**Kick-off: upright wall printer**

Decorating firms want to print murals straight onto indoor walls, in schools, shops and flats. We will build them a vertical wall printer: a floor-standing inkjet machine that uses UV-curing ink. We plan 200 a year.

**Printing**
- One set-up covers a picture 2.2 m wide, from no more than 450 mm above the floor up to at least 1.85 m.
- Draft rate: 20 m² an hour, 8 hours a day, 200 days a year.
- We buy a six-channel print head with two matched boards. It prints a 12 mm band. Its nozzle block is 36 x 60 mm, stands 8.5 mm from its flange, and must stay 3 to 5 mm from the wall.
- It carries 1 kg of ink and the operator's 13-inch laptop.

**Site**
- Ceilings are 2.44 m. Floors are uneven by up to 15 mm under the machine. Walls lean by up to 20 mm per metre.
- At a bump that it cannot follow, the machine must stop before the nozzles touch.
- Rooms are dusty.
- Supply is 230 V, 600 W.

**Transport**
- It travels in a van with 2.6 m of load length. Two people carry it, with no single load over 70 kg.

**Safety**
- Nothing may fall when power fails, and nothing may restart by itself. Electrical equipment follows EN 60204-1.

**Cost**
- Works cost €5,500, print head included.

We are a small machine builder with machining, sheet-metal and electronics benches. Casting, moulding, extrusion, cutting, coating and gear work are all available from suppliers within a day's drive.

**Design reasoning**

**Fast strokes go up and down**

The head prints 12 mm at a time, so one axis must be quick. Sweeping sideways would throw the whole machine, about 62 kg, back and forth: at 3 m/s² that is 186 N on a tall, narrow frame. Sweeping upward moves only about 12 kg. So a carriage prints upright bands on a mast, and the machine steps 12 mm between them.

At the brief's limits, a band of 1.4 m in a 3 s cycle needs nearly 0.6 m/s. I take 0.8 m/s and 1.7 m of stroke. A pass then lasts 1.7/0.8 + 0.8/3 = 2.4 s, and a step at 0.3 m/s² takes 0.4 s. The lift motor's encoder times the drops, so the ramps print too.

**A levelled track for an uneven floor**

Wheels on the bare floor need no track, but they copy every joint. With 416 mm between the outer wheels, a 1 mm step moves nozzles at 2.07 m sideways by 5 mm, almost half a band. I therefore use a ladder track of 40 mm slotted profile on twelve feet, each with 20 mm of adjustment.

A 2.2 m picture plus a 440 mm trolley already exceeds the van, so the track splits into 1600 and 1400 mm sections. Two pins and two steel strips join them.

The trolley's eight wheels lie flat in the rails' outer slots, so it cannot lift off. Their 45° flanks also push the rails inward. Rungs at most 835 mm apart limit the bow to an estimated 0.25 mm.

**One wheel for track and mast**

The mast is a 40 x 80 mm profile, 2110 mm long. Ground guide rails along it would run truer, but the cost aim rules them out. The carriage uses four more of the trolley's wheels in the mast's own slots. The head and arm, 3.5 kg at no more than 343 mm from the mast, give 3.5 x (9.81 + 3) x 0.343 = 15.4 N m as they speed up. Over wheels 180 mm apart that is 85 N.

Each wheel is acetal on two sealed 608 bearings. Its sleeve is 0.5 mm eccentric, and turning it takes up play and wear.

**Lift drive**

Even at the brief's limits, a 20 mm lead ball screw would have to turn at about 1750 rpm. At 1.6 m long with a 17 mm root it whirls near 18.9 x 10⁷ x 17/1600² = 1250 rpm. A toothed belt has no such limit.

- Needed: 12 x (9.81 + 3) = 154 N.
- Available: 1.27 N m x 5 x 0.95 / 0.0191 m = 316 N, from a 400 W servo through a 5:1 gearbox.
- Each strand is set to 310 N, so the gearbox shaft carries 620 N. Its bearings are rated for 1000 N.
- The power-off brake holds 340 N against a weight of 118 N. If it stops a drop near the top, up to half of its force adds to each strand at the return pulley, which then carries 2 x (310 + 170) = 960 N.
- A down pass gives back up to 12 x 9.81 x 1.7 = 200 J every 5.6 s, or 36 W. A 200 W resistor takes it.

**Sideways steps**

A rack would need its pitch matched across the track joint. A belt simply spans it. It lies still, clamped at both ends, and two idlers lift it over the trolley's pulley. A closed-loop stepper with a 10:1 gearbox gives 0.5 x 10 x 0.95 / 0.0191 = 249 N running, against about 40 N needed. The pulley moves 120 mm a turn, so a 200-step motor moves 0.06 mm a step. Without the gearbox it would be 0.6 mm, far too coarse to join bands.

**Following a wall that leans**

At 0.8 m/s, a lean of 20 mm per metre asks the head for 16 mm/s. A small stepper with an 8 x 2 mm screw gives 25 mm/s. The 80 mm of reach covers 34 mm of lean over the stroke and leaves 46 mm for a track set out of line. The screw locks itself, so no brake is needed. Two short linear guides carry the 8 mm arm. A 12 x 20 mm rib makes it several times stiffer along the wall, where sway would show.

Ultrasonic sensors look at the wall above and below the head. The nearer one, above, is 24.5 mm beyond the head plate's edge, and the lift can stop in 20 mm once told. If that fails, the bevelled plate stands 1 mm proud of the nozzles and touches first.

**Ink, lamps and cables**

Six 190 ml tanks ride on the carriage and feed the head through dampers. A UV lamp above the head cures each band printed on the way down, except below 508 mm, where the lower lamp finishes it on later passes. The lower lamp stands 35 mm to the left of the nozzles, so a band printed on the way up is cured over the next two passes, as the machine steps to the right. A 7.5 mm power cable and a 5 mm data cable run through a drag chain of 58 mm bend radius. Tubes and leads cross to the moving head in slack loops. A sheet cover shields the boards.

**Cabinet and stop circuit**

A 400 x 260 x 1135 mm cabinet stands on the trolley and is bolted to the mast, which it braces. Its top holds the laptop. The stop button drops a contactor that cuts motors and lamps and lets the brake close. Only the start button pulls it in again.

**Made without tooling**

A €20,000 mould would add €100 to each of the first year's machines. So the frame is sawn 6063 profile, the plates and blocks are 6061, sawn, laser-cut or milled, and the wheels and sleeves are turned. Covers and cabinet are mostly 1.5 mm DC01, laser-cut and folded, which asks for straight bends and open corners. The cabinet is welded and powder-coated. Motors, gearboxes, belts, bearings, guides, chain and electrics are bought, except for two simple circuit boards of our own.

**Building and service**

Build the track, run the trolley on from one end, then tension and clamp its belt. Stand the mast, bolt on the cabinet, and fit the lift drive through the open back. The print unit is built on the bench and lowered over the mast's top before the return pulley goes on. Screw jacks tension both belts. The cabinet's back lifts off its hinges with the electronics.

**Check against the brief**

- Picture: met. 2440 mm wide and, with all six channels, from 395 to 1956 mm high. All six reach 2045 mm, but above 1956 mm the lower lamp can't fully pass the bands printed upward.
- Draft rate: 0.012 x 1.56 m² every 2.8 s is 24 m² an hour. Curing at that speed is to be tested, above all for the bands printed upward.
- Duty: to be tested. The carriage's wheels roll about 3500 km a year and will need replacing.
- Ceiling: met. The tallest tank cap reaches 2337 mm in the stroke, and 2394 mm with the top buffer fully pressed and the feet raised.
- Floor: met, 20 mm of adjustment.
- Leaning wall: met on speed and reach. Holding 3 to 5 mm is to be tested: the lean alone spreads the gap by 1.2 mm over the 60 mm nozzle block, and rail bow may lean the raised nozzles by an estimated 1.6 mm. Together that is 2.8 mm, and only 2 mm is allowed. The reach axis must therefore take out the bow as the sensors read it, and the error that it leaves has to be worked out before release: it may use no more than 0.8 mm.
- Stopping at bumps: not met. Sensor delay uses up the 4.5 mm in hand, and a bump more than about 5.5 mm high can meet a lamp before a sensor sees it. A narrow bump can also slip past beside the single sensor at either end. Before release the sensors must move out past the lamps, far enough for the lift to stop before anything touches, with enough of them at each end to watch the head's full width. How far and how many has to be worked out from the sensor's delay, which costs 0.8 mm a millisecond, and from the width of its beam.
- Ink and laptop: met. Six tanks hold 6 x 190 ml = 1.14 litres, more than 1 kg, and the 310 x 210 mm laptop fits the 400 x 260 mm top. With friction alone, a knock could push the laptop off. A 12 mm rim therefore runs along the front, right and back of the cabinet's top, 7 mm higher than the laptop's bevelled lower edge, and the drag chain's post closes the left.
- Dust: to be tested. The carriage stays open toward the wall.
- Van: met. The longest load is about 2.23 m, lying down with its tanks sealed. Each move means unclamping the track belt, removing two end stops and running the trolley off.
- Carrying: about 60 kg without track and laptop, to be weighed. The whole is budgeted at 75.5 kg, and the track may exceed its share.
- Power: 280 W at 24 V, 100 W at 42 V and 154 x 0.8 = 123 W for the lift make about 500 W, or 590 W at 85% efficiency, if lift and travel ran together. They normally alternate. To be measured; the laptop's 90 W adapter comes on top. With its own losses that would make (503 + 90)/0.85 = 698 W, so the main board must be set never to run lift and travel together. The 2.8 s cycle already counts them one after the other. Without the stepper's 96 W it is (503 - 96 + 90)/0.85 = 585 W. The 15 W left must hold the trolley still and lift the catch asked for below, whose weight is not yet known.
- Power failure and restart: met by brake and contactor. A broken lift belt: not met, as it would still drop the carriage onto its lower buffer. Before release the carriage needs a catch that grips the mast when the belt goes slack, and that can be held open while the print unit is lowered on; its grip has to be worked out and tested, and it adds to the 12 kg.
- EN 60204-1: to be tested.
- Cost: not costed. The parts and hours have to be priced against the €5,500 before release. Shared wheels, the mast as its own guide and the absence of moulds serve it.

The model does not yet include the changes asked for above: it still has a single sensor at either end, not moved out past the lamps, and lacks the mast catch.

design.py (build123d, millimetres) builds the pieces and their assembly, and ends with product, the parts list, where each made piece names the folder of its shop programs. Part 1 of 5:

FILE: design.py
"""Rail-guided vertical UV wall printer: floor track, trolley, mast, cabinet, carriage and print head."""

import math
from collections import defaultdict, namedtuple
from contextlib import contextmanager

from build123d import *


X, Y, Z = Vector(1, 0, 0), Vector(0, 1, 0), Vector(0, 0, 1)  # along the wall, toward the wall, up
CUT = Mode.SUBTRACT
BOTH = (-1, 1)

# ---------------------------------------------------------------- holes

PITCH = {3: 0.5, 4: 0.7, 5: 0.8, 6: 1, 8: 1.25, 10: 1.5}  # ISO 261 coarse
CLEARANCE = {3: 3.4, 4: 4.5, 5: 5.5, 6: 6.6, 8: 9}  # ISO 273 medium
COUNTERBORE = {3: 6.5, 4: 8, 5: 10, 6: 11}  # DIN 974
CLINCH = {3: (4.2, 6.3, 1.5), 4: (5.4, 7.9, 2)}  # self-clinching nuts: hole, body, height
DRILL_POINT = 118
RUN_OUT = 3  # pitches of core hole under a blind thread
REAM_STOCK, REAM_RUN_OUT = 0.2, 1.5  # a reamed hole is drilled so much smaller, and a blind one is so much deeper than its dowel

Drilling = namedtuple("Drilling", "at way d depth screw pitch blind sunk countersink reamed", defaults=(0, 0, False, 0, 0, False))


def on(points, z):
    return [Vector(x, y, z) for x, y in points]


def grid(xs, ys):
    return [(x, y) for x in xs for y in ys]


def pair(spacing, middle=0):
    return middle - spacing / 2, middle + spacing / 2


def square(side, middle=(0, 0)):
    return grid(pair(side, middle[0]), pair(side, middle[1]))


def plain(d, points, way, depth, countersink=0):
    return [Drilling(Vector(p), way, d, depth, countersink=countersink) for p in points]


def reamed(d, points, way, depth, blind=False):
    return [Drilling(Vector(p), way, d, depth, blind=blind, reamed=True) for p in points]


def seats(d, points, way, depth):
    """Blind holes with a flat floor."""
    return [Drilling(Vector(p), way, d, depth, blind=True) for p in points]


def clear(m, points, way, depth, sunk=0):
    """Through holes for screws of size m that go in along way."""
    return [Drilling(Vector(p), way, CLEARANCE[m], depth, m, sunk=sunk) for p in points]


def clinched(m, points, way, depth):
    """Holes in sheet for clinch nuts, which sit on the far side."""
    return [Drilling(Vector(p), way, CLINCH[m][0], depth, m) for p in points]


def tapped(m, points, way, depth, blind=False, pitch=None, countersink=0):
    return [Drilling(Vector(p), way, m, depth, m, pitch or PITCH[m], blind, countersink=countersink) for p in points]


# ---------------------------------------------------------------- stock

BAR = 40  # V-slot profile: it takes slot-8 nuts, and the 45 degree mouths that the wheels run in are extruded with it
SLOT, SLOT_MOUTH, SLOT_LIP = 8.2, 12, 4
SLOT_ROOM, SLOT_SHOULDER, SLOT_DEPTH, SLOT_FLOOR = 20, 8.4, 13.5, 9.8
BAR_CORE, BAR_VOID, BAR_VOIDS, BAR_CORNER = 6.8, 7, 30, 1.5
BAR_THREAD = 20
MAST_VOID = [(-18, -8), (-10.5, -8), (-4.5, -14), (4.5, -14), (10.5, -8), (18, -8)]  # half of the middle chamber
SHEET, CORNER_GAP = 1.5, 0.2  # all folded pieces
PLATE, TAB = 8, 4  # milled plates, laser-cut tabs
# Cut edges that a hand meets are broken: small pieces are tumbled, and those too long for that are chamfered by EDGE
CORNER, INNER_CORNER, EDGE, LEAD_IN = 4, 5.5, 0.3, 0.5

# ---------------------------------------------------------------- shared drive parts

BEARING_BORE, BEARING_D, BEARING_W = 8, 22, 7  # 608-2RS
BEARING_RIB, BEARING_RIB_D = 2, 19  # each wheel is caught between two bearings by a rib
BEARING_PAIR = 2 * BEARING_W + BEARING_RIB
WHEEL_D, WHEEL_HUB, WHEEL_W, WHEEL_LAND, WHEEL_SEAT = 38, 28, BEARING_PAIR, 4, 21.9
WHEEL_FLANK = (WHEEL_LAND + WHEEL_D - WHEEL_HUB) / 2
WHEEL_OUT = WHEEL_D / 2 - (SLOT_MOUTH - WHEEL_LAND) / 2  # axle to profile face: the 45 degree flanks lie in the slot's mouth
WHEEL_ROLLS = WHEEL_OUT + (SLOT_MOUTH - SLOT) / 4  # rolling radius
SLEEVE_AF, SLEEVE_NECK, SLEEVE_SEAT, SLEEVE_BORE, SLEEVE_SHORT = 13, 11.5, 7.99, 5.1, 0.5
WHEEL_STAND, SLEEVE_HEXAGON, ECCENTRIC = 18, 15, 0.5  # turning the sleeve takes up the play
IDLER_D, IDLER_W, IDLER_SEAT, IDLER_STAND, IDLER_WASHER = 32, 18, 21.99, 12, 4
WHEEL_MID, IDLER_MID = WHEEL_STAND + BEARING_PAIR / 2, IDLER_STAND + BEARING_PAIR / 2
BELT_PITCH, BELT_W, BELT_BACK, BELT_GROOVE, BELT_TOOTH = 5, 15, 1.8, 3, 2.2  # HTD 5M-15; the belts are drawn as their backs, with teeth only in the track's grips
TEETH, PULLEY_D, PULLEY_RIM, PULLEY_HUB, PULLEY_HUB_L, PULLEY_W = 24, 37.06, 44, 28, 9, 19
PULLEY_LEAD = TEETH * BELT_PITCH
GEAR_D, GEAR_PILOT, GEAR_BOLTS = 60, 40, 52  # size 60 planetary gearbox
GEAR_SHAFT, GEAR_SHAFT_L, KEY_W, KEY_TOP = 14, 35, 5, 9  # DIN 6885 key
GEAR_SEAT = GEAR_PILOT + 0.04
GEAR_SCREWS = clear(5, on(square(GEAR_BOLTS / math.sqrt(2)), PLATE), -Z, PLATE)
Motor = namedtuple("Motor", "side length holes pilot shaft shaft_l gearbox ratio")
STEPPER = Motor(57, 76, 47.14, 38.1, 8, 21, 57, 10)  # NEMA 23: a body of 56 and an encoder of 20
SERVO = Motor(60, 140, 70 / math.sqrt(2), 50, 14, 30, 86, 5)  # 60 mm flange, with brake and encoder
MOTOR_FLANGE, HUB_D, HUB_SLIT, HUB_SCREW = 5, 34, 1, (10.5, 15)  # the gearbox's clamping hub
SWITCH_L, SWITCH_GAP = 45, 2  # M8 x 1 inductive switch
FLAG_W, FLAG_L, FLAG_REACH = 20, 40, 20  # the switch sees its flag all the way to the buffer
FLAG_PAST = FLAG_L / 2 + 2  # a flag begins just past the end of the range
BUFFER = (24, 18)
BUFFER_SCREW = clear(6, [(0, 0, BUFFER[1])], -Z, BUFFER[1])
FLAG_SCREW = clear(5, [(0, 0, SHEET)], -Z, SHEET)
JACK, JACK_GAP, JACK_SCREW_L = (56, 15, 10), 6, 35  # each belt is tensioned by an M5 screw in a block, 6 each way
JACK_OFF = JACK_GAP + JACK[1] / 2
JACK_SCREWS = clear(6, on(grid(pair(BAR), [0]), JACK[2]), -Z, JACK[2])
JACK_THREAD = tapped(5, [(0, -JACK[1] / 2, JACK[2] / 2)], Y, JACK[1])
DOWEL_D, DOWEL_L, DOWEL_SLIP = 3, 12, 3.02  # ISO 2338 m6: pressed into 3 H7, and a slip fit in the other piece

# ---------------------------------------------------------------- track

TRACK_START, RAIL_L, SHORT_RAIL_L, GAUGE, RAIL_Z = -1680, 1600, 1400, 560, 110
TRACK_JOINT, TRACK_END = TRACK_START + RAIL_L, TRACK_START + RAIL_L + SHORT_RAIL_L
RAIL_TOP, RUNG_L = RAIL_Z + BAR / 2, GAUGE - BAR
# Each section ends in a rung. The wheels' flanks press each rail inward with 450 N, which bows it 0.25 in the longest bay.
RUNGS = (TRACK_START + BAR / 2, -935, *pair(BAR, TRACK_JOINT), 680, TRACK_END - BAR / 2)
FEET = (TRACK_START + 100, RUNGS[1], -250, 40, RUNGS[-2], TRACK_END - 100)
FOOT_PLATE = (64, 30, 15)
FOOT_SCREWS = clear(6, on(grid(pair(44), [0]), 0), Z, FOOT_PLATE[2])
FOOT_THREAD = tapped(10, [(0, 0, 0)], Z, FOOT_PLATE[2])
SPLICE, SPLICE_YS = (64, 64), pair(430)  # the strips tie the two rungs that meet at the joint
SPLICE_SCREWS = clear(6, on(square(BAR), TAB), -Z, TAB)
PIN_D, PIN_L, PIN_THREAD, PIN_COLLAR = 6.5, 25, 16, 11  # the pins that line up two sections
RAIL_THREADS = {length: tapped(8, [(0, 0, length)], -Z, BAR_THREAD, countersink=PIN_COLLAR) for length in (RAIL_L, SHORT_RAIL_L)}
GUSSET_LEG, GUSSET_W, GUSSET_T, GUSSET_HOLE = 38, 28, 5, 23
GUSSET_SCREWS = clear(6, [(GUSSET_HOLE, GUSSET_T, 0)], -Y, GUSSET_T) + clear(6, [(GUSSET_T, GUSSET_HOLE, 0)], -X, GUSSET_T)
GRIP_BED, GRIP_CHANNEL, BELT_SQUEEZE = 6, BELT_W + 0.4, 0.3  # toothed belt clamp: it shuts metal on metal beside the belt
GRIP, GRIP_HOLES = (40, 36, GRIP_BED + BELT_BACK - BELT_SQUEEZE), grid([0], pair(25))
GRIP_GROOVES = [BELT_PITCH * k for k in range(-3, 4)]
GRIP_SCREWS = clear(5, on(GRIP_HOLES, 0), Z, GRIP[2])
CAP_SCREWS = clear(5, on(GRIP_HOLES, TAB), -Z, TAB)
TRACK_BELT_Z = RAIL_TOP + GRIP_BED
SLIDE_JACK = -BAR / 2 - JACK_OFF  # the left grip slides on its rung, drawn outward by the jack
BELT_SLIDE, SLIDE_SLOT = ((SLIDE_JACK - JACK[1] / 2, GRIP[0] / 2), pair(JACK[0])), (6, 6 + 2 * JACK_GAP)
SLIDE_THREADS = tapped(6, [(SLIDE_JACK, h.at.X, GRIP[2]) for h in JACK_SCREWS], -Z, GRIP[2])
TRAVEL = (-1400, 1040)

# ---------------------------------------------------------------- trolley

TROLLEY_W, TROLLEY_L, DECK = 440, 650, 210
TROLLEY_Z, SIDE_X, END_Y, CROSS_L = DECK - BAR / 2, (TROLLEY_W - BAR) / 2, (TROLLEY_L - BAR) / 2, TROLLEY_W - 2 * BAR
CROSS_BARS = (-END_Y, -62, END_Y)
MAST_Y, MAST_L = 75, 2110
KEY_HOLE = 6.5  # lets a hexagon key reach the frame screws
SIDE_BAR_HOLES = (plain(KEY_HOLE, [(-BAR / 2, 0, TROLLEY_L / 2 + y) for y in CROSS_BARS], X, BAR)
                  + plain(KEY_HOLE, [(0, -BAR / 2, TROLLEY_L / 2 + y) for y in pair(BAR, MAST_Y)], Y, BAR))
CROSS_BAR_THREADS = tapped(8, [(0, 0, 0)], Z, BAR_THREAD) + tapped(8, [(0, 0, CROSS_L)], -Z, BAR_THREAD)
BLOCK_Z = RAIL_Z + WHEEL_MID
BLOCK = (70, 30, DECK - BAR - BLOCK_Z)
BLOCK_X, BLOCK_Y = (TROLLEY_W - BLOCK[0]) / 2, (TROLLEY_L - BLOCK[1]) / 2
BLOCK_SCREWS = clear(6, on(grid(pair(2 * (SIDE_X - BLOCK_X)), [END_Y - BLOCK_Y]), 0), Z, BLOCK[2], sunk=9)
BLOCK_AXLES = tapped(5, on(grid(pair(46), [(GAUGE + BAR) / 2 + WHEEL_OUT - BLOCK_Y]), 0), Z, 12, blind=True)
DRIVE_X, DRIVE_Y, DRIVE_Z = -65, CROSS_BARS[1] - BAR / 2, 243
TRACK_BELT_Y = DRIVE_Y - PLATE - IDLER_MID
IDLERS = grid(pair(54), [TRACK_BELT_Z + BELT_BACK + IDLER_D / 2 - DRIVE_Z])
DRIVE_PLATE = [(-38, -102), (38, -102), (38, -66), (50, -66), (50, 35), (-50, 35), (-50, -66), (-38, -66)]
DRIVE_PLATE_SCREWS = clear(6, on(grid(pair(78), [TROLLEY_Z - DRIVE_Z]), PLATE), -Z, PLATE)
DRIVE_PLATE_AXLES = tapped(5, on(IDLERS, PLATE), -Z, PLATE)
HOME_REACH, HOME_W = 35, 24
HOME_SCREW = clear(6, [(0, 0, 0)], Z, TAB)
HOME_THREAD = tapped(8, [(-HOME_REACH, 0, TAB)], -Z, TAB, pitch=1)
INK_CAPS = {"Cyan cap": [-72], "White cap": [-35, 60], "Black cap": [26], "Magenta cap": [94], "Yellow cap": [140]}  # the tanks' sealing caps, set down on the front bar

# ---------------------------------------------------------------- mast

MAST_X = -SIDE_X
MAST_THREADS = tapped(8, on(grid([0], pair(BAR)), 0), Z, BAR_THREAD)
MAST_HOLES = plain(5, [(-BAR_VOIDS / 2, -BAR, z) for z in (1830, 1880, 2045)], Y, (BAR - BAR_VOIDS) / 2)
LIFT = (-560, 1140)
LIFT_Y, LIFT_LOW, LIFT_HIGH = 174, 252, 2280  # the axes of the lift belt's pulleys
# From 800 mm/s the lift stops 20 past the start of a flag; 30 past it the carriage plate's edge meets a rubber buffer, which has 15 of stroke
LIFT_OVERRUN, LIFT_BUFFER, LIFT_BUFFER_STUD = 32, (25, 30), 15
CARRIAGE_Z, CARRIAGE_FOOT, CARRIAGE_TOP = 960, -73, 130
LIFT_STOPS = (CARRIAGE_Z + LIFT[0] + CARRIAGE_FOOT - LIFT_OVERRUN - LIFT_BUFFER[1], CARRIAGE_Z + LIFT[1] + CARRIAGE_TOP + LIFT_OVERRUN + LIFT_BUFFER[1])
BUFFER_POST, BUFFER_POST_X = (50, 25, LIFT_STOPS[0] - DECK), -17  # it stands on the side bar, behind the mast
BUFFER_POST_SCREWS = clear(6, [(-BUFFER_POST_X, BUFFER_POST[1] / 2, z) for z in pair(24, BUFFER_POST[2] / 2)], -Y, BUFFER_POST[1])
BUFFER_POST_THREAD = tapped(6, [(-WHEEL_MID - PLATE / 2 - BUFFER_POST_X, 0, BUFFER_POST[2])], -Z, LIFT_BUFFER_STUD + 2, blind=True)
MAST_SLOTS = pair(BAR, LIFT_Y - MAST_Y)  # from the pulleys toward the room
LIFT_PLATE = ((-38, 94), (-38, 98))
LIFT_PLATE_SCREWS = clear(6, on(grid(MAST_SLOTS[:1], (-26, 30, 86)), 0), Z, PLATE)
LIFT_DOWEL, LIFT_DOWEL_HOLE = (8, 14), 8.5  # the drive hangs in the cabinet's wall on two dowels, which find the mast's slot
LIFT_DOWELS = reamed(LIFT_DOWEL[0], on(grid(MAST_SLOTS[:1], (2, 58)), 0), Z, PLATE)
BRIDGE = (34, 16, IDLER_STAND + BEARING_PAIR + IDLER_WASHER)
BRIDGE_AT = (41, LIFT_STOPS[1] - LIFT_HIGH + BRIDGE[1] / 2)  # the upper guide wheel overruns beneath it
(BRIDGE_LOW, BRIDGE_TOP), BRIDGE_END = pair(BRIDGE[1], BRIDGE_AT[1]), BRIDGE_AT[0] + BRIDGE[0] / 2
TOP_NOSE, TOP_LOW, CHEEK_LEG, CHEEK_T = -14, -23, 20, 6
TOP_PLATE = ((TOP_NOSE, 132), (TOP_LOW, BRIDGE_TOP))
CHEEK = [(TOP_NOSE, TOP_LOW), (CHEEK_LEG, TOP_LOW), (CHEEK_LEG, BRIDGE_LOW), (BRIDGE_END, BRIDGE_LOW), (BRIDGE_END, BRIDGE_TOP), (TOP_NOSE, BRIDGE_TOP)]
BRIDGE_HOLES = grid(pair(20), [0])
TOP_HOLES = [(0, 0)] + [(BRIDGE_AT[0] + x, BRIDGE_AT[1]) for x, _ in BRIDGE_HOLES]
TOP_PLATE_SCREWS = clear(6, on(grid(MAST_SLOTS, pair(24)), 0), Z, PLATE)  # slackened while the jack lifts the plate
TOP_PLATE_THREADS = tapped(5, on(TOP_HOLES, PLATE), -Z, PLATE)
BRIDGE_SCREWS = clear(5, on(BRIDGE_HOLES, BRIDGE[2]), -Z, BRIDGE[2])
CHEEK_SCREWS = clear(5, on(TOP_HOLES, CHEEK_T), -Z, CHEEK_T)
BUFFER_BLOCK = (*BRIDGE[:2], LIFT_BUFFER[0])
BUFFER_BLOCK_SCREWS = clear(5, on(BRIDGE_HOLES, BUFFER_BLOCK[2]), -Z, BUFFER_BLOCK[2])
BUFFER_BLOCK_THREAD = tapped(6, [(0, -BUFFER_BLOCK[1] / 2, BUFFER_BLOCK[2] / 2)], Y, BUFFER_BLOCK[1])
GUARD = [(-44, -12), (54, -12), (54, 18), (32, 18), (32, 44), (-10, 44), (-10, 62), (-44, 62)]
GUARD_SCREWS = clear(6, on(grid((-28, 38), [0]), TAB), -Z, TAB)
HOOD_W, HOOD_Y, HOOD_D, HOOD_SLOT = 60, (21, 89), 39, (7, 10)  # keeps fingers out of the lower pulley
HOOD_FIXINGS = grid(pair(34), [29])
HOOD_SCREWS, HOOD_NUTS = clear(4, on(HOOD_FIXINGS, TAB), -Z, TAB), clinched(4, on(HOOD_FIXINGS, 0), -Z, SHEET)

# ---------------------------------------------------------------- drag chain, 15 x 30 inside

LINK, LINK_W, LINK_H, LINK_ROOM, LINK_TURN, LINK_PLAY = 30, 38, 20, (30, 15), 30, 3
LINK_PAD, LINK_HOLES = 14, pair(16)  # the end links' screw face
POWER_LEAD, DATA_LEAD = (7.5, -4), (5, 7)  # diameter, place across the chain; the power lead has 8 cores of 0.5 mm2
CHAIN_X, CHAIN_Y, CHAIN_TOP = -160, 38, 1781
LINKS_DOWN, LINKS_UP, BENT = 39, 12, 180 // LINK_TURN
LINK_ANGLES = [0] * LINKS_DOWN + [LINK_TURN * k for k in range(1, BENT)] + [180] * LINKS_UP
PINS = [Vector(CHAIN_X, CHAIN_Y, CHAIN_TOP)]
for angle in LINK_ANGLES:
    PINS.append(PINS[-1] - Z.rotate(Axis.X, -angle) * LINK)
POST_AT = Vector(MAST_X + BAR / 2, CHAIN_Y + LINK_PAD, CHAIN_TOP - LINK / 2)
DESK = 1345  # the cabinet's top
POST_W, POST_SPAN, POST_NOTCH = 60, (DESK - POST_AT.Z, 90), (28, 12)  # the cables pass the notch
# Behind the mast the post carries the cabinet's wall on up to the top plate, 30 wider than the belt anchor and wheels, which so pass no edge
SHIELD_EDGE, SHIELD_STEPS = 148, ((30, 460), (56, 484))
POST_SCREWS = clear(6, [(SHEET, MAST_Y + BAR / 2 - POST_AT.Y, POST_SPAN[0] + 25 + 205 * k) for k in range(5)], -X, SHEET)
POST_CHAIN_SCREWS = clear(4, [(CHAIN_X - POST_AT.X + x, SHEET, 0) for x in LINK_HOLES], -Y, SHEET)

# ---------------------------------------------------------------- cabinet: x to the right, y up, z out of the doors

CABINET_AT = Vector(20, 55, DECK)
CAB_W, CAB_H, CAB_D, CAB_RETURN = 400, DESK - DECK, 260, 24
SHELL_D = CAB_D - SHEET
RIM_H, RIM_IN, RIM_FRONT = 12, 3, 332  # it keeps the laptop on the top; its front leg stops short of the chain post's way in
DOOR_W, DOOR_H, DOOR_D, DOOR_GAP, DOORS = 290, 472, 24, 2, (308, 848)
PIVOT_IN, PIVOT_HOLE, DOOR_SWING = 12, 6.3, 95  # concealed pivots; the stay is taut 4 degrees before the door meets the shell
PIVOT_X = DOOR_W / 2 - PIVOT_IN
LUG, LUG_T, LUG_GAPS = (48, 20), 5, (DOOR_GAP, DOOR_GAP + 1)  # the door stands on the lower lug and has play under the upper one
LUG_THREAD = tapped(5, [(0, PIVOT_IN - SHEET, LUG_T)], -Z, LUG_T)
LATCHES, LATCH_CUT, LATCH_THROW = grid([-114], pair(320)), (34, 24), 6
BOLT_W, BOLT_DEPTHS, BOLT_RAMP = 12, (-17, -10), (5.5, 6.5)  # the ramp is wider than the 4 by which the bolt overlaps the shell, so the door pushes shut
KEEPER = [(-46, 8), (-46, 0), (0, 0), (0, 7.8), (-9, 7.8), (-9, 16.5), (0, 16.5), (0, DOOR_D - SHEET), (10, DOOR_D - SHEET), (10, 32), (-18, 32)]
STRIP_Y, HEADER_Y = sum(DOORS) / 2, 1110
SOCKET_HOLE = 20.2  # GX20
SOCKETS = {"chain": (-145, HEADER_Y, 0), "motor": (-30, STRIP_Y, 180), "encoder": (63, 30, 180)}  # and the way their plugs point
INLET_AT, INLET_CUT = (45, STRIP_Y), (27.4, 31.4)  # IEC 60320 C14 with fuse
ROCKER_AT, ROCKER_CUT = (86, STRIP_Y), (22.2, 28.2)
ENTRY_AT, ENTRY_CUT, USB_ENTRY, DATA_ENTRY = (0, HEADER_Y), (140, 20), 60, -55
STOP_AT, STOP_HOLE = (CAB_W / 2, 1040, -70), 22.3  # IEC 60947-5-1, on the right side
START_AT = (CAB_W / 2, 975, -70)
INLET_D, ROCKER_D = 26, 24
BOOT_START, BOOT_ROOM, BOOT_MOUTH, BOOT_WALL = 8, 14, (6, 22), 2  # insulating boots cover the terminals of inlet and rocker switch
BOOT_BEAD, BOOT_FREE = 5, 0.95  # a boot holds by the bead in its mouth, which is stretched over the body
EARTH_STUDS = [(CAB_W / 2, STRIP_Y + 20 * k, -70) for k in range(-2, 4)]  # one for each earth wire
DOOR_EARTH, DOOR_STAY, TAG_L = (DOOR_W / 2, 0, -14), (10, DOOR_H / 2, -14), 14  # studs in a door's rim
TIE_Z = CABINET_AT.Y - MAST_Y - BAR / 2
TIE_SCREW = clear(6, [(SHEET - CAB_W / 2, 760, TIE_Z)], -X, SHEET)
TIE_EYES = clear(6, [(SHEET - CAB_W / 2, y + 190, TIE_Z) for y in DOORS], -X, SHEET)  # they tie the cabinet to the mast, and hold the doors' stays
SHAFT_HOLE = 64
FLOOR_SCREWS = clear(6, on(grid([SIDE_X - CABINET_AT.X], (40, 210)) + grid(pair(240), [END_Y - CABINET_AT.Y]), SHEET), -Z, SHEET)
BACK_HOLES = grid(pair(CAB_W - 26), pair(1050, CAB_H / 2) + pair(350, CAB_H / 2))
BACK_SCREWS = clear(4, on(BACK_HOLES, 0), Z, SHEET)
BACK_NUTS = clinched(4, on(BACK_HOLES, -SHELL_D), Z, SHEET)
BACK_HINGES = [(-CAB_W / 2 - 5, y, -CAB_D - 2) for y in pair(880, CAB_H / 2)]
KNUCKLE, KNUCKLE_PIN, HINGE_LEAF = (12, 28), (6, 16), (26, 2)
STANDOFF_HOLE, STUD_HOLE = {3: 4.2, 4: 7.1}, 4
STANDOFF_L = {3: 8, 4: 10}
FAN_AT, FAN, FAN_HOLES, FAN_BORE = (-128, 125), 80, 71.5, 76
BACK_VENTS, BACK_VENT, BACK_VENT_Y = (16, 14), (6, 50), 1060  # count and spacing, size

PANEL, PANEL_Y = (330, 900, 2), 640
PANEL_HOLES = grid(pair(310), (-435, -60, 435))
PANEL_SCREWS = clear(4, on(PANEL_HOLES, PANEL[2]), -Z, PANEL[2])
COLUMN, EAR, EAR_T = 92, 6, 2
Unit = namedtuple("Unit", "x y w h d")
UNITS = {"Supply 24 V": Unit(-COLUMN, -305, 115, 215, 30), "Mains filter": Unit(-COLUMN, -125, 50, 65, 30),
         "Supply 42 V": Unit(-COLUMN, 165, 97, 159, 30), "Lamp driver": Unit(-COLUMN, 345, 70, 130, 35),
         "Servo driver": Unit(58, -330, 55, 160, 120), "Braking resistor": Unit(132, -330, 60, 165, 30), "Stepper driver": Unit(COLUMN, -150, 76, 118, 34)}
DIN_L, DIN_Y, DIN_HOLES, DIN_H = 124, 10, 110, 7.5  # EN 60715 TH35
MODULES = {"Circuit breaker": Unit(-COLUMN - 26, DIN_Y, 36, 82, 66), "Contactor": Unit(-COLUMN + 20, DIN_Y, 45, 58, 57),
           "Terminal block": Unit(COLUMN, DIN_Y, 84, 48, 40)}
DUCT, DUCT_HOLES = (44, 860, 60), grid([0], (-400, 0, 400))
PCB = 1.6
Board = namedtuple("Board", "x y w h")
MAIN_BOARD, BRAKE_BOARD = Board(COLUMN, 320, 120, 160), Board(COLUMN, 140, 110, 70)
BOARD_INSET, BOARD_HOLE = 5, 3.2
BRAKE_PLUGS = {"supply": (-36, -22), "stop": (-18, -22), "start": (0, -22), "coil": (18, -22), "brake": (36, -22), "release": (-36, 22), "running": (-46, 4)}
PANEL_EARTH, TERMINAL_H, TERMINAL_PITCH, XH_PITCH = (-40, -70), 8, 12, 2.5


def board_holes(board):
    return grid(pair(board.w - 2 * BOARD_INSET, board.x), pair(board.h - 2 * BOARD_INSET, board.y))


def ears(unit):
    return grid([unit.x], pair(unit.h + 2 * EAR, unit.y))


DIN_FIXINGS = [p for x in pair(2 * COLUMN) for p in grid(pair(DIN_HOLES, x), [DIN_Y])]
UNIT_FIXINGS = [p for unit in UNITS.values() for p in ears(unit)] + DUCT_HOLES
PANEL_NUTS = clinched(4, on(UNIT_FIXINGS + DIN_FIXINGS, PANEL[2]), -Z, PANEL[2])

# ---------------------------------------------------------------- carriage: x toward the wall, y up from the lead screw, z from the plate's outer face toward the mast

CARRIAGE_AT = Vector(MAST_X - WHEEL_MID - PLATE, 0, CARRIAGE_Z)
CARRIAGE_PLATE = [(-173, CARRIAGE_FOOT), (160, CARRIAGE_FOOT), (160, CARRIAGE_TOP), (114, CARRIAGE_TOP), (114, 80), (36, 80), (36, CARRIAGE_TOP), (4, CARRIAGE_TOP), (4, 80),
                  (-42, 80), (-42, 44), (-152, 44), (-152, 80), (-173, 80)]
GUIDE_AXLES = tapped(5, on(grid(pair(2 * (BAR + WHEEL_OUT), MAST_Y), (-60, 120)), PLATE), -Z, PLATE)  # four wheels in the mast's slots
ANCHOR = (110, 44, 16)
ANCHOR_X, ANCHOR_Y = LIFT_Y - PULLEY_D / 2 - BELT_BACK, 30
ANCHOR_BELT, ANCHOR_GRIPS, ANCHOR_HOLES = WHEEL_MID, pair(44), pair(90)
ANCHOR_THREADS = tapped(5, [(x, ANCHOR_BELT + y, ANCHOR[2]) for x in ANCHOR_GRIPS for _, y in GRIP_HOLES], -Z, ANCHOR[2])
ANCHOR_FOOT = tapped(5, [(x, 0, ANCHOR[2] / 2) for x in ANCHOR_HOLES], Y, 12, blind=True)
ANCHOR_SCREWS = clear(5, on(grid([ANCHOR_X - ANCHOR[2] / 2], [ANCHOR_Y + y for y in ANCHOR_HOLES]), 0), Z, PLATE)
REACH = (-60, 20)
GUIDE_L, GUIDE_X, GUIDE_YS, GUIDE_H = 200, 25, pair(70), 13  # MGN12H
GUIDE_HOLES = [25 * (k - 3.5) for k in range(8)]
SLIDERS, SLIDER_HOLES = grid((12, 80), GUIDE_YS), 20
SCREW_Z, SCREW_L, SCREW_LEAD = -36, 160, 2  # T8 x 2
MOUNT_X, MOUNT, MOUNT_HOLES = -130, ((-22, -SCREW_Z), pair(44)), pair(28)
NEMA17_SIDE, NEMA17_L, NEMA17_HOLES, NEMA17_PILOT = 42, 40, 31, 22
MOUNT_SEAT = NEMA17_PILOT + 0.05
MOUNT_SCREWS = clear(3, on(square(NEMA17_HOLES), PLATE), -Z, PLATE)
MOUNT_FOOT = tapped(4, [(-SCREW_Z, y, PLATE / 2) for y in MOUNT_HOLES], -X, 10, blind=True)
MOUNT_FOOT_SCREWS = clear(4, on(grid([MOUNT_X + PLATE / 2], MOUNT_HOLES), PLATE), -Z, PLATE)
NUT_X, NUT_T, NUT_BORE, NUT_HOLES, NUT_FEET, NUT_FLANGE = -5, 14, 10.5, pair(16), pair(22), 3.5
NUT_BLOCK = ((-15, -SCREW_Z - GUIDE_H - PLATE), pair(34))
NUT_BLOCK_HOLES = plain(NUT_BORE, [(0, 0, NUT_T)], -Z, NUT_T) + tapped(3, on(grid(NUT_HOLES, [0]), NUT_T), -Z, NUT_T)
NUT_BLOCK_FOOT = tapped(4, [(NUT_BLOCK[0][1], y, NUT_T / 2) for y in NUT_FEET], -X, 10, blind=True)
OVERRUN = (REACH[0] - 4, REACH[1] + 4)
END_SWITCHES, END_SWITCH_HOLE = [(NUT_X + s, y) for s, y in zip(OVERRUN, NUT_FEET)], 13  # they sense the nut block's screw heads across 1 mm of air
ARM_TAIL, ARM_WINDOW = -14, ((120, 224), pair(14))  # the front stop runs in the window
REACH_STOPS = grid((ARM_TAIL + OVERRUN[0] - 5, ARM_WINDOW[0][0] + OVERRUN[1] + 5), [0])  # two screw heads keep the blocks on their rails
LIMIT_AT = (MAST_Y + BAR / 2 - FLAG_REACH, 66)
PILLARS, PILLAR_L = grid((-165, 95), (-63, 70)), 60
SPACERS, CHAIN_SPACERS, SPACER_L = grid([-160], (-52, 30)), grid([-105], (-18, 10)), 32
CARRIAGE_HOLES = (GUIDE_AXLES + ANCHOR_SCREWS + MOUNT_FOOT_SCREWS + tapped(6, on(REACH_STOPS, 0), Z, PLATE)
                  + tapped(3, on(grid([GUIDE_X + x for x in GUIDE_HOLES], GUIDE_YS) + [(x + END_SWITCH_HOLE, y) for x, y in END_SWITCHES], 0), Z, PLATE)
                  + tapped(4, on(PILLARS + SPACERS + CHAIN_SPACERS, 0), Z, PLATE) + tapped(8, on([LIMIT_AT], 0), Z, PLATE, pitch=1))
COVER_X, COVER_Y, COVER_Z, COVER_BEND, COVER_LIP = (-178, 130), (-75, 82), -96, 3, 14
COVER_NOTCH = (110, -14)  # the lower buffer passes it
VENT, VENT_Y, VENT_PITCH, VENT_COUNT, VENT_GROUPS = (4, 124), 3, 12, 7, (-104, 78)
WINDOW, WINDOW_X, TRIM_HOLES = (14, 80), -20, [(21, -6, 7), (21, -22, 7), (-50, 0, 11)]
TRAY_X, TRAY_LIP = (-173, 105), 28
TRAY_Y = (COVER_Y[0] + SHEET, COVER_Y[1] - SHEET)
TRAY_SCREWS = clear(4, on(PILLARS, -PILLAR_L - SHEET), Z, SHEET)
TRAY_WAY, TRAY_WAY_X = (18, 128), -57
COVER_FIXINGS, COVER_FIXING_Z = (-140, 5), -80
TRAY_NUTS = [h for y, way in zip(TRAY_Y, (Y, -Y)) for h in clinched(3, on(grid(COVER_FIXINGS, [y]), COVER_FIXING_Z), way, SHEET)]
FRONT_FIXING = (73, -33)
COVER_SCREWS = ([h for y, way in zip(COVER_Y, (Y, -Y)) for h in clear(3, on(grid(COVER_FIXINGS, [y]), COVER_FIXING_Z), way, SHEET)]
                + clear(3, [(COVER_X[0], *FRONT_FIXING)], X, SHEET))
HEAD_BOARD, GAP_BOARD = Board(20, 0, 130, 100), Board(-113, 0, 86, 110)
GAP_PLUGS = {"supply": (-33, 36), "link": (-33, 21), "upper sensor": (-33, 5), "lower sensor": (-33, -10), "motor": (-33, -27), "rear end": (-20, -46), "front end": (-4, -46)}
JUNCTION, JUNCTION_AT = (22, 26, 22), (-79, 59)
JUNCTION_SCREWS = clear(3, on(grid(pair(12, JUNCTION_AT[0]), [JUNCTION_AT[1] + 6]), -PILLAR_L - SHEET), Z, SHEET)
ALARM, ALARM_AT = (90, 36, 28), (22, COVER_Y[1], -26)
ALARM_WAY, LEVEL_SOCKET, LEVEL_SOCKET_X = 8, (8, 30), -5  # its supply and the six float switches plug in from below
BOX_X, BOX_TOP, BOX_Z = (COVER_X[0] + SHEET, -35), 210, (-45.5, PLATE + SPACER_L + SHEET)
BOX_SCREWS = clear(4, on(SPACERS + CHAIN_SPACERS, BOX_Z[1]), -Z, SHEET)
GROMMET_AT, GROMMET_HOLE = (PINS[-1].Y, 58), 28
SHELF_LIP, SHELF_TAB = 15, (-172, -96)
SHELF_NUT = clinched(3, [(BOX_X[0], *FRONT_FIXING)], X, SHEET)
TANK, TANK_NECK, TANK_OUTLET, OUTLET_HOLE, INK_TUBE = (44, 39), 24, 10, 7, 3  # 190 ml each
TANK_H = BOX_TOP + 1 - COVER_Y[1]
FLOAT_AT, FLOAT_STEM, FLOAT_TAIL, FLOAT = (12, 10), 5, 4, (14, 12)  # the float switch opens with 25 ml left
TANKS = grid([(BOX_X[0] + BOX_X[1] - SHEET) / 2 + 45 * k for k in (-1, 0, 1)], pair(40, sum(BOX_Z) / 2))
CAP_D, CAP_H = 32, 15
LID_LIP, LID_FIXING = 16, BOX_TOP - 9
LID_SCREWS = clear(3, [(x, LID_FIXING, BOX_Z[1] + SHEET) for x in (-160, -55)], -Z, SHEET) + clear(3, [(BOX_X[1] + SHEET, LID_FIXING, -28)], -X, SHEET)
BOX_NUTS = [h for s in LID_SCREWS for h in clinched(3, [s.at + s.way * SHEET], s.way, SHEET)]
TOW_AT = Vector(PINS[-1].Y - LINK_PAD, PINS[-1].Z - LINK / 2 - CARRIAGE_AT.Z, BOX_Z[1])  # the chain bracket
TOW_LEGS, TOW_H = (26, 52), 44
TOW_SCREWS = clear(4, [(x - TOW_AT.X, y - TOW_AT.Y, SHEET) for x, y in CHAIN_SPACERS], -Z, SHEET)
TOW_CHAIN_SCREWS = clear(4, [(-SHEET, 0, CHAIN_X - CARRIAGE_AT.X - TOW_AT.Z + z) for z in LINK_HOLES], X, SHEET)

# ---------------------------------------------------------------- head: x to the right, y up, z from the back of the head plate toward the room

HEAD_AT = Vector(-294, 410, 930)
HEAD_W, HEAD_H, HEAD_D, HEAD_FLOOR = 129, 144, 120, 3
HEAD_TOP, HEAD_BOTTOM = HEAD_H / 2 + SHEET, -HEAD_H / 2 - HEAD_FLOOR
HOUSING_SEAM = 50  # the right side is welded on, as the housing is nearly as deep as it is wide
NOSE, NOSE_L, NOSE_PLAY = (36, 60), 8.5, 0.8  # the printhead's nozzle block
HEAD_T, HEAD_BEVEL = NOSE_L + 1, 1.2  # the plate's bevelled face stands 1 proud of the nozzles, and meets the wall first
PRINTHEAD_HOLES, PRINTHEAD_FLANGE, PRINTHEAD_D = [(-24, -30), (-24, 30), (24, 0)], 4, 26
# The printhead turns on a dowel in its datum hole, and a cam in its datum slot trims it 0.3 degrees each way
DATUM_AT, CAM_AT, CAM_D, CAM_BORE, CAM_THROW = (24, 30), (24, -22), 5.98, 3.1, 0.3
CAM_AF, CAM_HEXAGON, CAM_KEY_HOLE = 7, 8, 11
CAM_L = CAM_HEXAGON + PRINTHEAD_FLANGE + 0.2
CHANNELS = [10 * (k - 2.5) for k in range(6)]  # C, M, Y, K, white and varnish
DAMPER_Z, DAMPER_L, DAMPER_INLET, BARB_L = PRINTHEAD_D, 46, 8, 9
ARM = [(ARM_TAIL, -52), (HEAD_AT.Y, -52), (HEAD_AT.Y, 30), (105, 30), (105, 52), (ARM_TAIL, 52)]  # in the carriage's x and y
ARM_SLIDER_SCREWS = clear(3, on([p for s in SLIDERS for p in square(SLIDER_HOLES, s)], 0), Z, PLATE, sunk=3)
ARM_NUT_SCREWS = clear(4, on(grid([NUT_X], NUT_FEET), PLATE), -Z, PLATE)
ARM_END = tapped(4, [(HEAD_AT.Y, y, PLATE / 2) for y in (-36, -11, 14)], -X, 12, blind=True)
ARM_DOWELS = reamed(DOWEL_D, [(HEAD_AT.Y, y, PLATE / 2) for y in (-46, 24)], -X, DOWEL_L / 2, blind=True)
RIB, RIB_AT = (280, 12, 20), (160, -15)  # it stiffens the arm along the wall
RIB_SCREWS = clear(4, [(64 * k, 0, RIB[2]) for k in range(-2, 3)], -Z, RIB[2])
RIB_THREADS = tapped(4, [(RIB_AT[0] + h.at.X, RIB_AT[1], 0) for h in RIB_SCREWS], Z, PLATE)
ARM_FACE, ARM_RISE = CARRIAGE_AT.X - GUIDE_H - PLATE - HEAD_AT.X, CARRIAGE_AT.Z - HEAD_AT.Z
HOLDER_H, HOLDER_LEGS, HOLDER_FIXINGS, BARB_HOLE = 68, (55, 26), grid((-10, 20), [DAMPER_Z + DAMPER_L + 16]), 5.8
HOLDER_SCREWS = clear(3, [(ARM_FACE - SHEET, y, z) for y, z in HOLDER_FIXINGS], X, SHEET)
ARM_THREADS = tapped(3, [(HEAD_AT.Y - z, y - ARM_RISE, 0) for y, z in HOLDER_FIXINGS], Z, PLATE)
HEAD_PLATE_SCREWS = clear(4, [(ARM_FACE + PLATE / 2, h.at.Y + ARM_RISE, -HEAD_T) for h in ARM_END], Z, HEAD_T, sunk=6)
DOWEL_HOLE_AT, DOWEL_SLOT_AT = [(ARM_FACE + PLATE / 2, h.at.Y + ARM_RISE) for h in ARM_DOWELS]
DOWEL_SLOT = (DOWEL_SLIP, 4)  # the arm's lower dowel places the plate, and the upper one clocks it in a slot
HEAD_PLATE_DOWELS = reamed(DOWEL_SLIP, on([DOWEL_HOLE_AT], -HEAD_T), Z, HEAD_T) + reamed(DOWEL_D, on([DATUM_AT], -HEAD_T), Z, HEAD_T)
HEAD_PLATE_THREADS = tapped(3, on([*PRINTHEAD_HOLES, CAM_AT], 0), -Z, HEAD_T)
HOUSING_SCREWS = clear(3, on(grid(pair(108), [HEAD_TOP]), -PLATE / 2), -Y, SHEET)
HEAD_SIDE_SCREWS = clear(3, on(grid([HEAD_W / 2 + SHEET], (-50, 34)), -PLATE / 2), -X, SHEET)
FLOOR_FIXINGS = (-2, 26, 54)
HEAD_FLOOR_SCREWS = clear(3, on(grid(FLOOR_FIXINGS, [-PLATE / 2]), HEAD_FLOOR), -Z, HEAD_FLOOR)
HEAD_PLATE_RIM = ([h for s in HOUSING_SCREWS + HEAD_SIDE_SCREWS for h in tapped(3, [s.at + s.way * SHEET], s.way, 8, blind=True)]
                  + tapped(3, on(grid(FLOOR_FIXINGS, [-HEAD_H / 2]), -PLATE / 2), Y, 8, blind=True))
MAGNET, MAGNETS = (10, 3), grid([0], pair(88))
PRIMING_CAP, PAD, PAD_SEAL, PRIMING_PARK = (56, 106, 10), (NOSE[0] - 2, NOSE[1] - 2, 5), 2.5, (CAB_W / 2, 900, -130)  # parked on the cabinet's right side
CAP_PINS = [(-18, 44), (18, -44)]  # they enter the head plate before the seal reaches the nozzles
CAP_DOWELS = reamed(DOWEL_D, on(CAP_PINS, 0), Z, PRIMING_CAP[2])
CAP_PORT = tapped(5, [(0, -20, 0)], Z, PRIMING_CAP[2] - PAD[2])
CAP_GUIDES = plain(DOWEL_D + 0.3, on(CAP_PINS, -HEAD_T), Z, HEAD_T, countersink=6)
PARK_HOLES = plain(DOWEL_D + 1, [Vector(PRIMING_PARK) + Vector(0, y, x) for x, y in CAP_PINS], -X, SHEET)
HEAD_MAGNET_SEATS = seats(MAGNET[0] + 0.1, on(MAGNETS, -HEAD_T), Z, MAGNET[1])
CAP_MAGNET_SEATS = seats(MAGNET[0] + 0.1, on(MAGNETS, PRIMING_CAP[2]), -Z, MAGNET[1])
LAMP, LAMP_HOLES, LAMP_BACK, LAMP_XS = (52, 108, 40), pair(32), 54, (17, -35)  # upper, lower
RISER, LASER_D = (44, 40, 25), 12
RISER_SCREWS = clear(4, on(grid(LAMP_HOLES, [0]), 0), Z, RISER[2])
RISER_BORE = plain(LASER_D + 0.1, [(0, -RISER[1] / 2, RISER[2] / 2)], Y, RISER[1])
RISER_THREAD = tapped(4, [(RISER[0] / 2, 12, RISER[2] / 2)], -X, RISER[0] / 2 - 4)
SONAR_XS, SONAR_BACK, SONAR_UP, SONAR_HOLE = (-41, 24), 88, 23, 18.5  # M18 x 1 barrels
SONAR_BRACKET = (44, 24, 40)
SONAR_FIXINGS = grid(pair(20), [16])
SONAR_SCREWS = clear(3, on(SONAR_FIXINGS, SHEET), -Z, SHEET)
UPPER_LAMP_SCREWS = clear(4, [(LAMP_XS[0] + x, HEAD_H / 2, LAMP_BACK) for x in LAMP_HOLES], Y, SHEET)
HOUSING_NUTS = clinched(3, [(SONAR_XS[0] + x, HEAD_H / 2 + SHEET, SONAR_BACK - y) for x, y in SONAR_FIXINGS], -Y, SHEET)
LOWER_LAMP_SCREWS = clear(4, [(LAMP_XS[1] + x, LAMP_BACK, 0) for x in LAMP_HOLES], Z, HEAD_FLOOR)
HEAD_FLOOR_THREADS = tapped(3, [(SONAR_XS[1] + x, SONAR_BACK - y, HEAD_FLOOR) for x, y in SONAR_FIXINGS], -Z, HEAD_FLOOR)


# ================================================================ features

def frame(origin, up=Z, x=None):
    """A place whose z points along up."""
    return Location(Plane(Vector(origin), x if x is not None else Y if abs(up.X) > 0.9 else X, up))


def block(xs, ys, zs, mode=Mode.ADD, r=0):
    """A rectangle between limits, extruded along z."""
    with BuildSketch(Plane.XY.offset(min(zs))) as outline:
        with Locations((sum(xs) / 2, sum(ys) / 2)):
            Rectangle(abs(xs[1] - xs[0]), abs(ys[1] - ys[0]))
        if r:
            fillet(outline.vertices(), r)
    extrude(outline.sketch, abs(zs[1] - zs[0]), mode=mode)


def prism(corners, zs, r=0, mode=Mode.ADD, plane=Plane.XY):
    with BuildSketch(plane.offset(zs[0])) as outline:
        Polygon(*corners, align=None)
        if r:
            fillet(outline.vertices(), r)
    extrude(outline.sketch, zs[1] - zs[0], dir=plane.z_dir, mode=mode)


def discs(d, zs, points=((0, 0),), mode=Mode.ADD, plane=Plane.XY):
    with BuildSketch(plane.offset(min(zs))) as circles:
        with Locations(*points):
            Circle(d / 2)
    extrude(circles.sketch, abs(zs[1] - zs[0]), mode=mode)


def bore(d, zs, points=((0, 0),), plane=Plane.XY):
    discs(d, zs, points, CUT, plane)


def hexagon(across, zs, mode=Mode.ADD):
    with BuildSketch(Plane.XY.offset(zs[0])) as outline:
        RegularPolygon(across / 2, 6, major_radius=False)
    extrude(outline.sketch, zs[1] - zs[0], mode=mode)


def slots(size, zs, points):
    """Upright slots with round ends."""
    with BuildSketch(Plane.XY.offset(zs[0])) as openings:
        with Locations(*points):
            SlotOverall(size[1], size[0], rotation=90)
    extrude(openings.sketch, zs[1] - zs[0], mode=CUT)


def window(size, at, zs, r=0):
    block(pair(size[0], at[0]), pair(size[1], at[1]), zs, CUT, r)


def turned(profile, mode=Mode.ADD):
    """A profile of (diameter, z), revolved about z."""
    with BuildSketch(Plane.XZ) as section:
        Polygon(*[(d / 2, z) for d, z in profile], align=None)
    revolve(section.sketch, Axis.Z, mode=mode)


def lead_in(plate):
    """Chamfers the mouth of a plate's seat, in its face at z = 0."""
    face = min(plate.faces().filter_by(Plane.XY), key=lambda f: abs(f.center().Z))
    chamfer(face.inner_wires()[0].edges(), LEAD_IN)


def cut_edges(piece):
    """Where the cut faces of a sheet piece, which are one thickness wide, meet its two sides."""
    cuts, sides = [], []
    for face in piece.faces():
        width = 2 * face.area / sum(edge.length for edge in face.edges())
        (cuts if width < SHEET else sides).extend(face.edges())
    return ShapeList(edge for edge in cuts if edge in sides)


def drill(holes):
    """Cuts a table of holes; a blind thread or reamed hole has its run-out and drill point."""
    tools = []
    for h in holes:
        steps = [(COUNTERBORE[h.screw], 0), (COUNTERBORE[h.screw], h.sunk)] if h.sunk else []
        steps += [(h.countersink, 0), (h.d, (h.countersink - h.d) / 2)] if h.countersink else [(h.d, h.sunk)]
        steps += [(h.d, h.depth)]
        tip = h.depth
        if h.blind and (h.pitch or h.reamed):
            core, deep = (h.d, h.depth + REAM_RUN_OUT) if h.reamed else (h.d - h.pitch, h.depth + RUN_OUT * h.pitch)
            steps += [(core, h.depth), (core, deep)]
            tip = deep + core / 2 / math.tan(math.radians(DRILL_POINT / 2))
        section = Face(Wire.make_polygon([(d / 2, 0, z) for d, z in [(0, 0), *steps, (0, tip)]]))
        tools.append(frame(h.at, h.way) * Solid.revolve(section, 360, Axis.Z))
    add(tools, mode=CUT)


def flange(start, end, inward, up, height, ears=(0, 0), r=SHEET):
    """A right-angle bend and its leg. start to end is the outer corner; the sheet that it grows from lies toward inward.
    The leg is wider than the bend by its ears, which close the corners of a box."""
    start, run = Vector(start), Vector(end) - Vector(start)
    way, outer = run.normalized(), r + SHEET
    with BuildSketch(Plane(start, inward, inward.cross(up))) as bend:
        with Locations((outer, outer)):
            Circle(outer)
            Circle(r, mode=CUT)
        Rectangle(outer, outer, align=Align.MIN, mode=Mode.INTERSECT)
    extrude(bend.sketch, run.length, dir=way)
    with BuildSketch(Plane(start - way * ears[0] + up * outer, inward, inward.cross(up))) as leg:
        Rectangle(SHEET, height - outer, align=Align.MIN)
    extrude(leg.sketch, run.length + sum(ears), dir=way)


def inset(limits, by):
    return limits[0] + by, limits[1] - by


BEND = 2 * SHEET  # outer radius
FILL = SHEET - CORNER_GAP  # an ear that closes a corner

def bar_section(cells=1):
    """The slotted profile, one or two cells of 40 along y."""
    half = [(SLOT_MOUTH, 0), (SLOT, (SLOT_MOUTH - SLOT) / 2), (SLOT, SLOT_LIP), (SLOT_ROOM, SLOT_LIP), (SLOT_ROOM, SLOT_SHOULDER), (SLOT_FLOOR, SLOT_DEPTH)]
    groove = [(-w / 2, BAR / 2 - depth) for w, depth in half] + [(w / 2, BAR / 2 - depth) for w, depth in reversed(half)]
    cores = pair(BAR) if cells == 2 else (0,)
    with BuildSketch() as section:
        RectangleRounded(BAR, BAR * cells, BAR_CORNER)
        with Locations(Pos(0, cores[-1]), Pos(0, cores[0]) * Rot(Z=180), *[Pos(0, y) * Rot(Z=90 * side) for y in cores for side in BOTH]):
            Polygon(*groove, align=None, mode=CUT)
        with Locations(*grid([0], cores)):
            Circle(BAR_CORE / 2, mode=CUT)
        with GridLocations(BAR_VOIDS, BAR_VOIDS + BAR * (cells - 1), 2, 2):
            Circle(BAR_VOID / 2, mode=CUT)
        if cells == 2:
            Polygon(*MAST_VOID, *[(-x, -y) for x, y in MAST_VOID], align=None, mode=CUT)
    return section.sketch


def bearing_pocket(seat, width):
    """One side of a wheel's inside, from its face down to the rib."""
    return [(seat + 2 * LEAD_IN, width / 2), (seat, width / 2 - LEAD_IN), (seat, BEARING_RIB / 2), (BEARING_RIB_D, BEARING_RIB / 2)]


def both_sides(half):
    return half + [(d, -z) for d, z in reversed(half)]


def bearing_seat(stand):
    """The end of a sleeve, from its shoulder to its tip: a little shorter than the rings, so that the screw clamps them."""
    tip = stand + BEARING_PAIR - SLEEVE_SHORT
    return [(SLEEVE_NECK, stand), (SLEEVE_SEAT, stand), (SLEEVE_SEAT, tip - EDGE), (SLEEVE_SEAT - 2 * EDGE, tip)]


# ================================================================ made pieces: track

def make_rail(length=RAIL_L):
    section = bar_section()
    with BuildPart() as rail:
        extrude(section, length)
        chamfer(rail.faces().filter_by(Plane.XY).edges(), EDGE)
        drill(RAIL_THREADS[length])
    return rail.part


def make_short_rail():
    return make_rail(SHORT_RAIL_L)


def make_rung():
    section = bar_section()
    with BuildPart() as rung:
        extrude(section, RUNG_L)
        chamfer(rung.faces().filter_by(Plane.XY).edges(), EDGE)
    return rung.part


def make_foot_plate():
    with BuildPart() as plate:
        with BuildSketch():
            Rectangle(*FOOT_PLATE[:2])
        extrude(amount=FOOT_PLATE[2])
        drill(FOOT_SCREWS + FOOT_THREAD)
    return plate.part


def make_splice_strip():
    with BuildPart() as strip:
        with BuildSketch():
            RectangleRounded(*SPLICE, CORNER)
        extrude(amount=TAB)
        drill(SPLICE_SCREWS)
    return strip.part


def belt_bed(xs):
    """The belt's channel, and the grooves for its teeth."""
    block(xs, pair(GRIP_CHANNEL), (GRIP_BED, GRIP[2]), CUT)
    with BuildSketch(Plane.XZ) as grooves:
        with Locations(*grid(GRIP_GROOVES, [GRIP[2]])):
            SlotOverall(2 * (GRIP[2] - GRIP_BED + BELT_TOOTH), BELT_GROOVE, rotation=90)
    extrude(grooves.sketch, GRIP[1], both=True, mode=CUT)


def make_belt_grip():
    with BuildPart() as grip:
        with BuildSketch():
            RectangleRounded(*GRIP[:2], CORNER / 2)
        extrude(amount=GRIP[2])
        belt_bed(pair(GRIP[0]))
        drill(GRIP_SCREWS)
    return grip.part


def make_belt_slide():
    with BuildPart() as belt_slide:
        block(*BELT_SLIDE, (0, GRIP[2]), r=CORNER / 2)
        belt_bed(BELT_SLIDE[0])
        with BuildSketch():
            with Locations(*GRIP_HOLES):
                SlotOverall(SLIDE_SLOT[1], SLIDE_SLOT[0])
        extrude(amount=GRIP[2], mode=CUT)
        drill(SLIDE_THREADS)
    return belt_slide.part


def make_jack_block():
    with BuildPart() as jack_block:
        with BuildSketch():
            Rectangle(*JACK[:2])
        extrude(amount=JACK[2])
        drill(JACK_SCREWS + JACK_THREAD)
    return jack_block.part


def make_belt_cap():
    with BuildPart() as cap:
        with BuildSketch():
            RectangleRounded(*GRIP[:2], CORNER / 2)
        extrude(amount=TAB)
        drill(CAP_SCREWS)
    return cap.part


def make_switch_flag():
    with BuildPart() as flag:
        with BuildSketch():
            with Locations((FLAG_REACH / 2, 0)):
                RectangleRounded(FLAG_REACH + FLAG_W, FLAG_L, CORNER / 2)
        extrude(amount=SHEET)
        drill(FLAG_SCREW)
    return flag.part


# ================================================================ made pieces: trolley

def make_side_bar():
    section = bar_section()
    with BuildPart() as bar:
        extrude(section, TROLLEY_L)
        chamfer(bar.faces().filter_by(Plane.XY).edges(), EDGE)
        drill(SIDE_BAR_HOLES)
    return bar.part


def make_cross_bar():
    section = bar_section()
    with BuildPart() as bar:
        extrude(section, CROSS_L)
        drill(CROSS_BAR_THREADS)
    return bar.part


def make_wheel_block():
    with BuildPart() as wheel_block:
        with BuildSketch():
            RectangleRounded(*BLOCK[:2], CORNER / 2)
        extrude(amount=BLOCK[2])
        drill(BLOCK_SCREWS + BLOCK_AXLES)
    return wheel_block.part


def make_wheel():
    with BuildPart() as wheel:
        turned(both_sides([(WHEEL_D, WHEEL_LAND / 2), (WHEEL_HUB, WHEEL_FLANK), (WHEEL_HUB, WHEEL_W / 2), *bearing_pocket(WHEEL_SEAT, WHEEL_W)]))
    return wheel.part


def make_wheel_sleeve():
    with BuildPart() as sleeve:
        hexagon(SLEEVE_AF, (0, SLEEVE_HEXAGON))
        profile = [(SLEEVE_NECK, SLEEVE_HEXAGON), *bearing_seat(WHEEL_STAND)]
        turned([(0, profile[0][1]), *profile, (0, profile[-1][1])])
        bore(SLEEVE_BORE, (0, profile[-1][1]), [(-ECCENTRIC, 0)])
    return sleeve.part


def make_drive_plate():
    with BuildPart() as plate:
        with BuildSketch() as outline:
            Polygon(*DRIVE_PLATE, align=None)
            fillet(outline.vertices(), INNER_CORNER)
            Circle(GEAR_SEAT / 2, mode=CUT)
        extrude(amount=PLATE)
        lead_in(plate)
        drill(GEAR_SCREWS + DRIVE_PLATE_SCREWS + DRIVE_PLATE_AXLES)
    return plate.part


def make_idler_roller():
    end = IDLER_W / 2
    with BuildPart() as roller:
        turned(both_sides([(IDLER_D, end - EDGE), (IDLER_D - 2 * EDGE, end), *bearing_pocket(IDLER_SEAT, IDLER_W)]))
    return roller.part


def make_idler_sleeve():
    seat = bearing_seat(IDLER_STAND)
    with BuildPart() as sleeve:
        turned([(SLEEVE_BORE, 0), (SLEEVE_NECK, 0), *seat, (SLEEVE_BORE, seat[-1][1])])
    return sleeve.part


def make_idler_washer():
    with BuildPart() as washer:
        with BuildSketch():
            Circle(SLEEVE_NECK / 2)
            Circle(SLEEVE_BORE / 2, mode=CUT)
        extrude(amount=IDLER_WASHER)
    return washer.part


def make_switch_tab():
    with BuildPart() as tab:
        with BuildSketch():
            with Locations((-HOME_REACH / 2, 0)):
                RectangleRounded(HOME_REACH + HOME_W, HOME_W, CORNER)
        extrude(amount=TAB)
        drill(HOME_SCREW + HOME_THREAD)
    return tab.part


# ================================================================ made pieces: mast

def make_mast():
    section = bar_section(2)
    with BuildPart() as mast:
        extrude(section, MAST_L)
        chamfer(mast.faces().filter_by(Plane.XY).edges(), EDGE)
        drill(MAST_THREADS + MAST_HOLES)
    return mast.part


def make_lift_plate():
    with BuildPart() as plate:
        block(*LIFT_PLATE, (0, PLATE), r=CORNER)
        bore(GEAR_SEAT, (0, PLATE))
        lead_in(plate)
        drill(GEAR_SCREWS + LIFT_PLATE_SCREWS + LIFT_DOWELS)
    return plate.part


def make_top_plate():
    with BuildPart() as plate:
        block(*TOP_PLATE, (0, PLATE), r=CORNER)
        drill(TOP_PLATE_SCREWS + TOP_PLATE_THREADS)
    return plate.part


def make_top_bridge():
    with BuildPart() as bridge:
        with BuildSketch():
            Rectangle(*BRIDGE[:2])
        extrude(amount=BRIDGE[2])
        drill(BRIDGE_SCREWS)
    return bridge.part


def make_top_cheek():
    with BuildPart() as cheek:
        prism(CHEEK, (0, CHEEK_T), CORNER)
        drill(CHEEK_SCREWS)
    return cheek.part


def make_buffer_block():
    with BuildPart() as buffer_block:
        with BuildSketch():
            Rectangle(*BUFFER_BLOCK[:2])
        extrude(amount=BUFFER_BLOCK[2])
        drill(BUFFER_BLOCK_SCREWS + BUFFER_BLOCK_THREAD)
    return buffer_block.part


def make_buffer_post():
    with BuildPart() as post:
        with BuildSketch():
            Rectangle(*BUFFER_POST[:2])
        extrude(amount=BUFFER_POST[2])
        drill(BUFFER_POST_SCREWS + BUFFER_POST_THREAD)
    return post.part


def make_pulley_guard():
    with BuildPart() as guard:
        prism(GUARD, (0, TAB), CORNER)
        drill(GUARD_SCREWS + HOOD_SCREWS)
    return guard.part


def make_pulley_hood():
    """It slides over the belt from the side, and the cabinet's wall closes it."""
    xs, (low, top) = inset(pair(HOOD_W), BEND), HOOD_Y
    with BuildPart() as hood:
        block(xs, (low, top - BEND), (-SHEET, 0))
        for side, x in zip(BOTH, pair(HOOD_W)):
            flange((x, low, 0), (x, top - BEND, 0), X * -side, -Z, HOOD_D, (0, FILL))
        flange((xs[0], top, 0), (xs[1], top, 0), -Y, -Z, HOOD_D, (FILL, FILL))
        for x in pair(PULLEY_D):
            block(pair(HOOD_SLOT[0], x), (top - SHEET, top), (-HOOD_D, -HOOD_SLOT[1]), CUT)
        drill(HOOD_NUTS)
    return hood.part


def make_chain_post(deburred=True):
    with BuildPart() as post:
        for start, top in ((BEND, POST_SPAN[1]), *SHIELD_STEPS):
            block((0, SHEET), (start, SHIELD_EDGE), (POST_SPAN[0], top))
        flange((0, 0, POST_SPAN[0]), (0, 0, POST_SPAN[1]), Y, X, POST_W)
        block((POST_NOTCH[0], POST_W), (0, SHEET), (POST_NOTCH[1], POST_SPAN[1]), CUT)
        if deburred:
            chamfer(cut_edges(post), EDGE)
        drill(POST_SCREWS + POST_CHAIN_SCREWS)
    return post.part
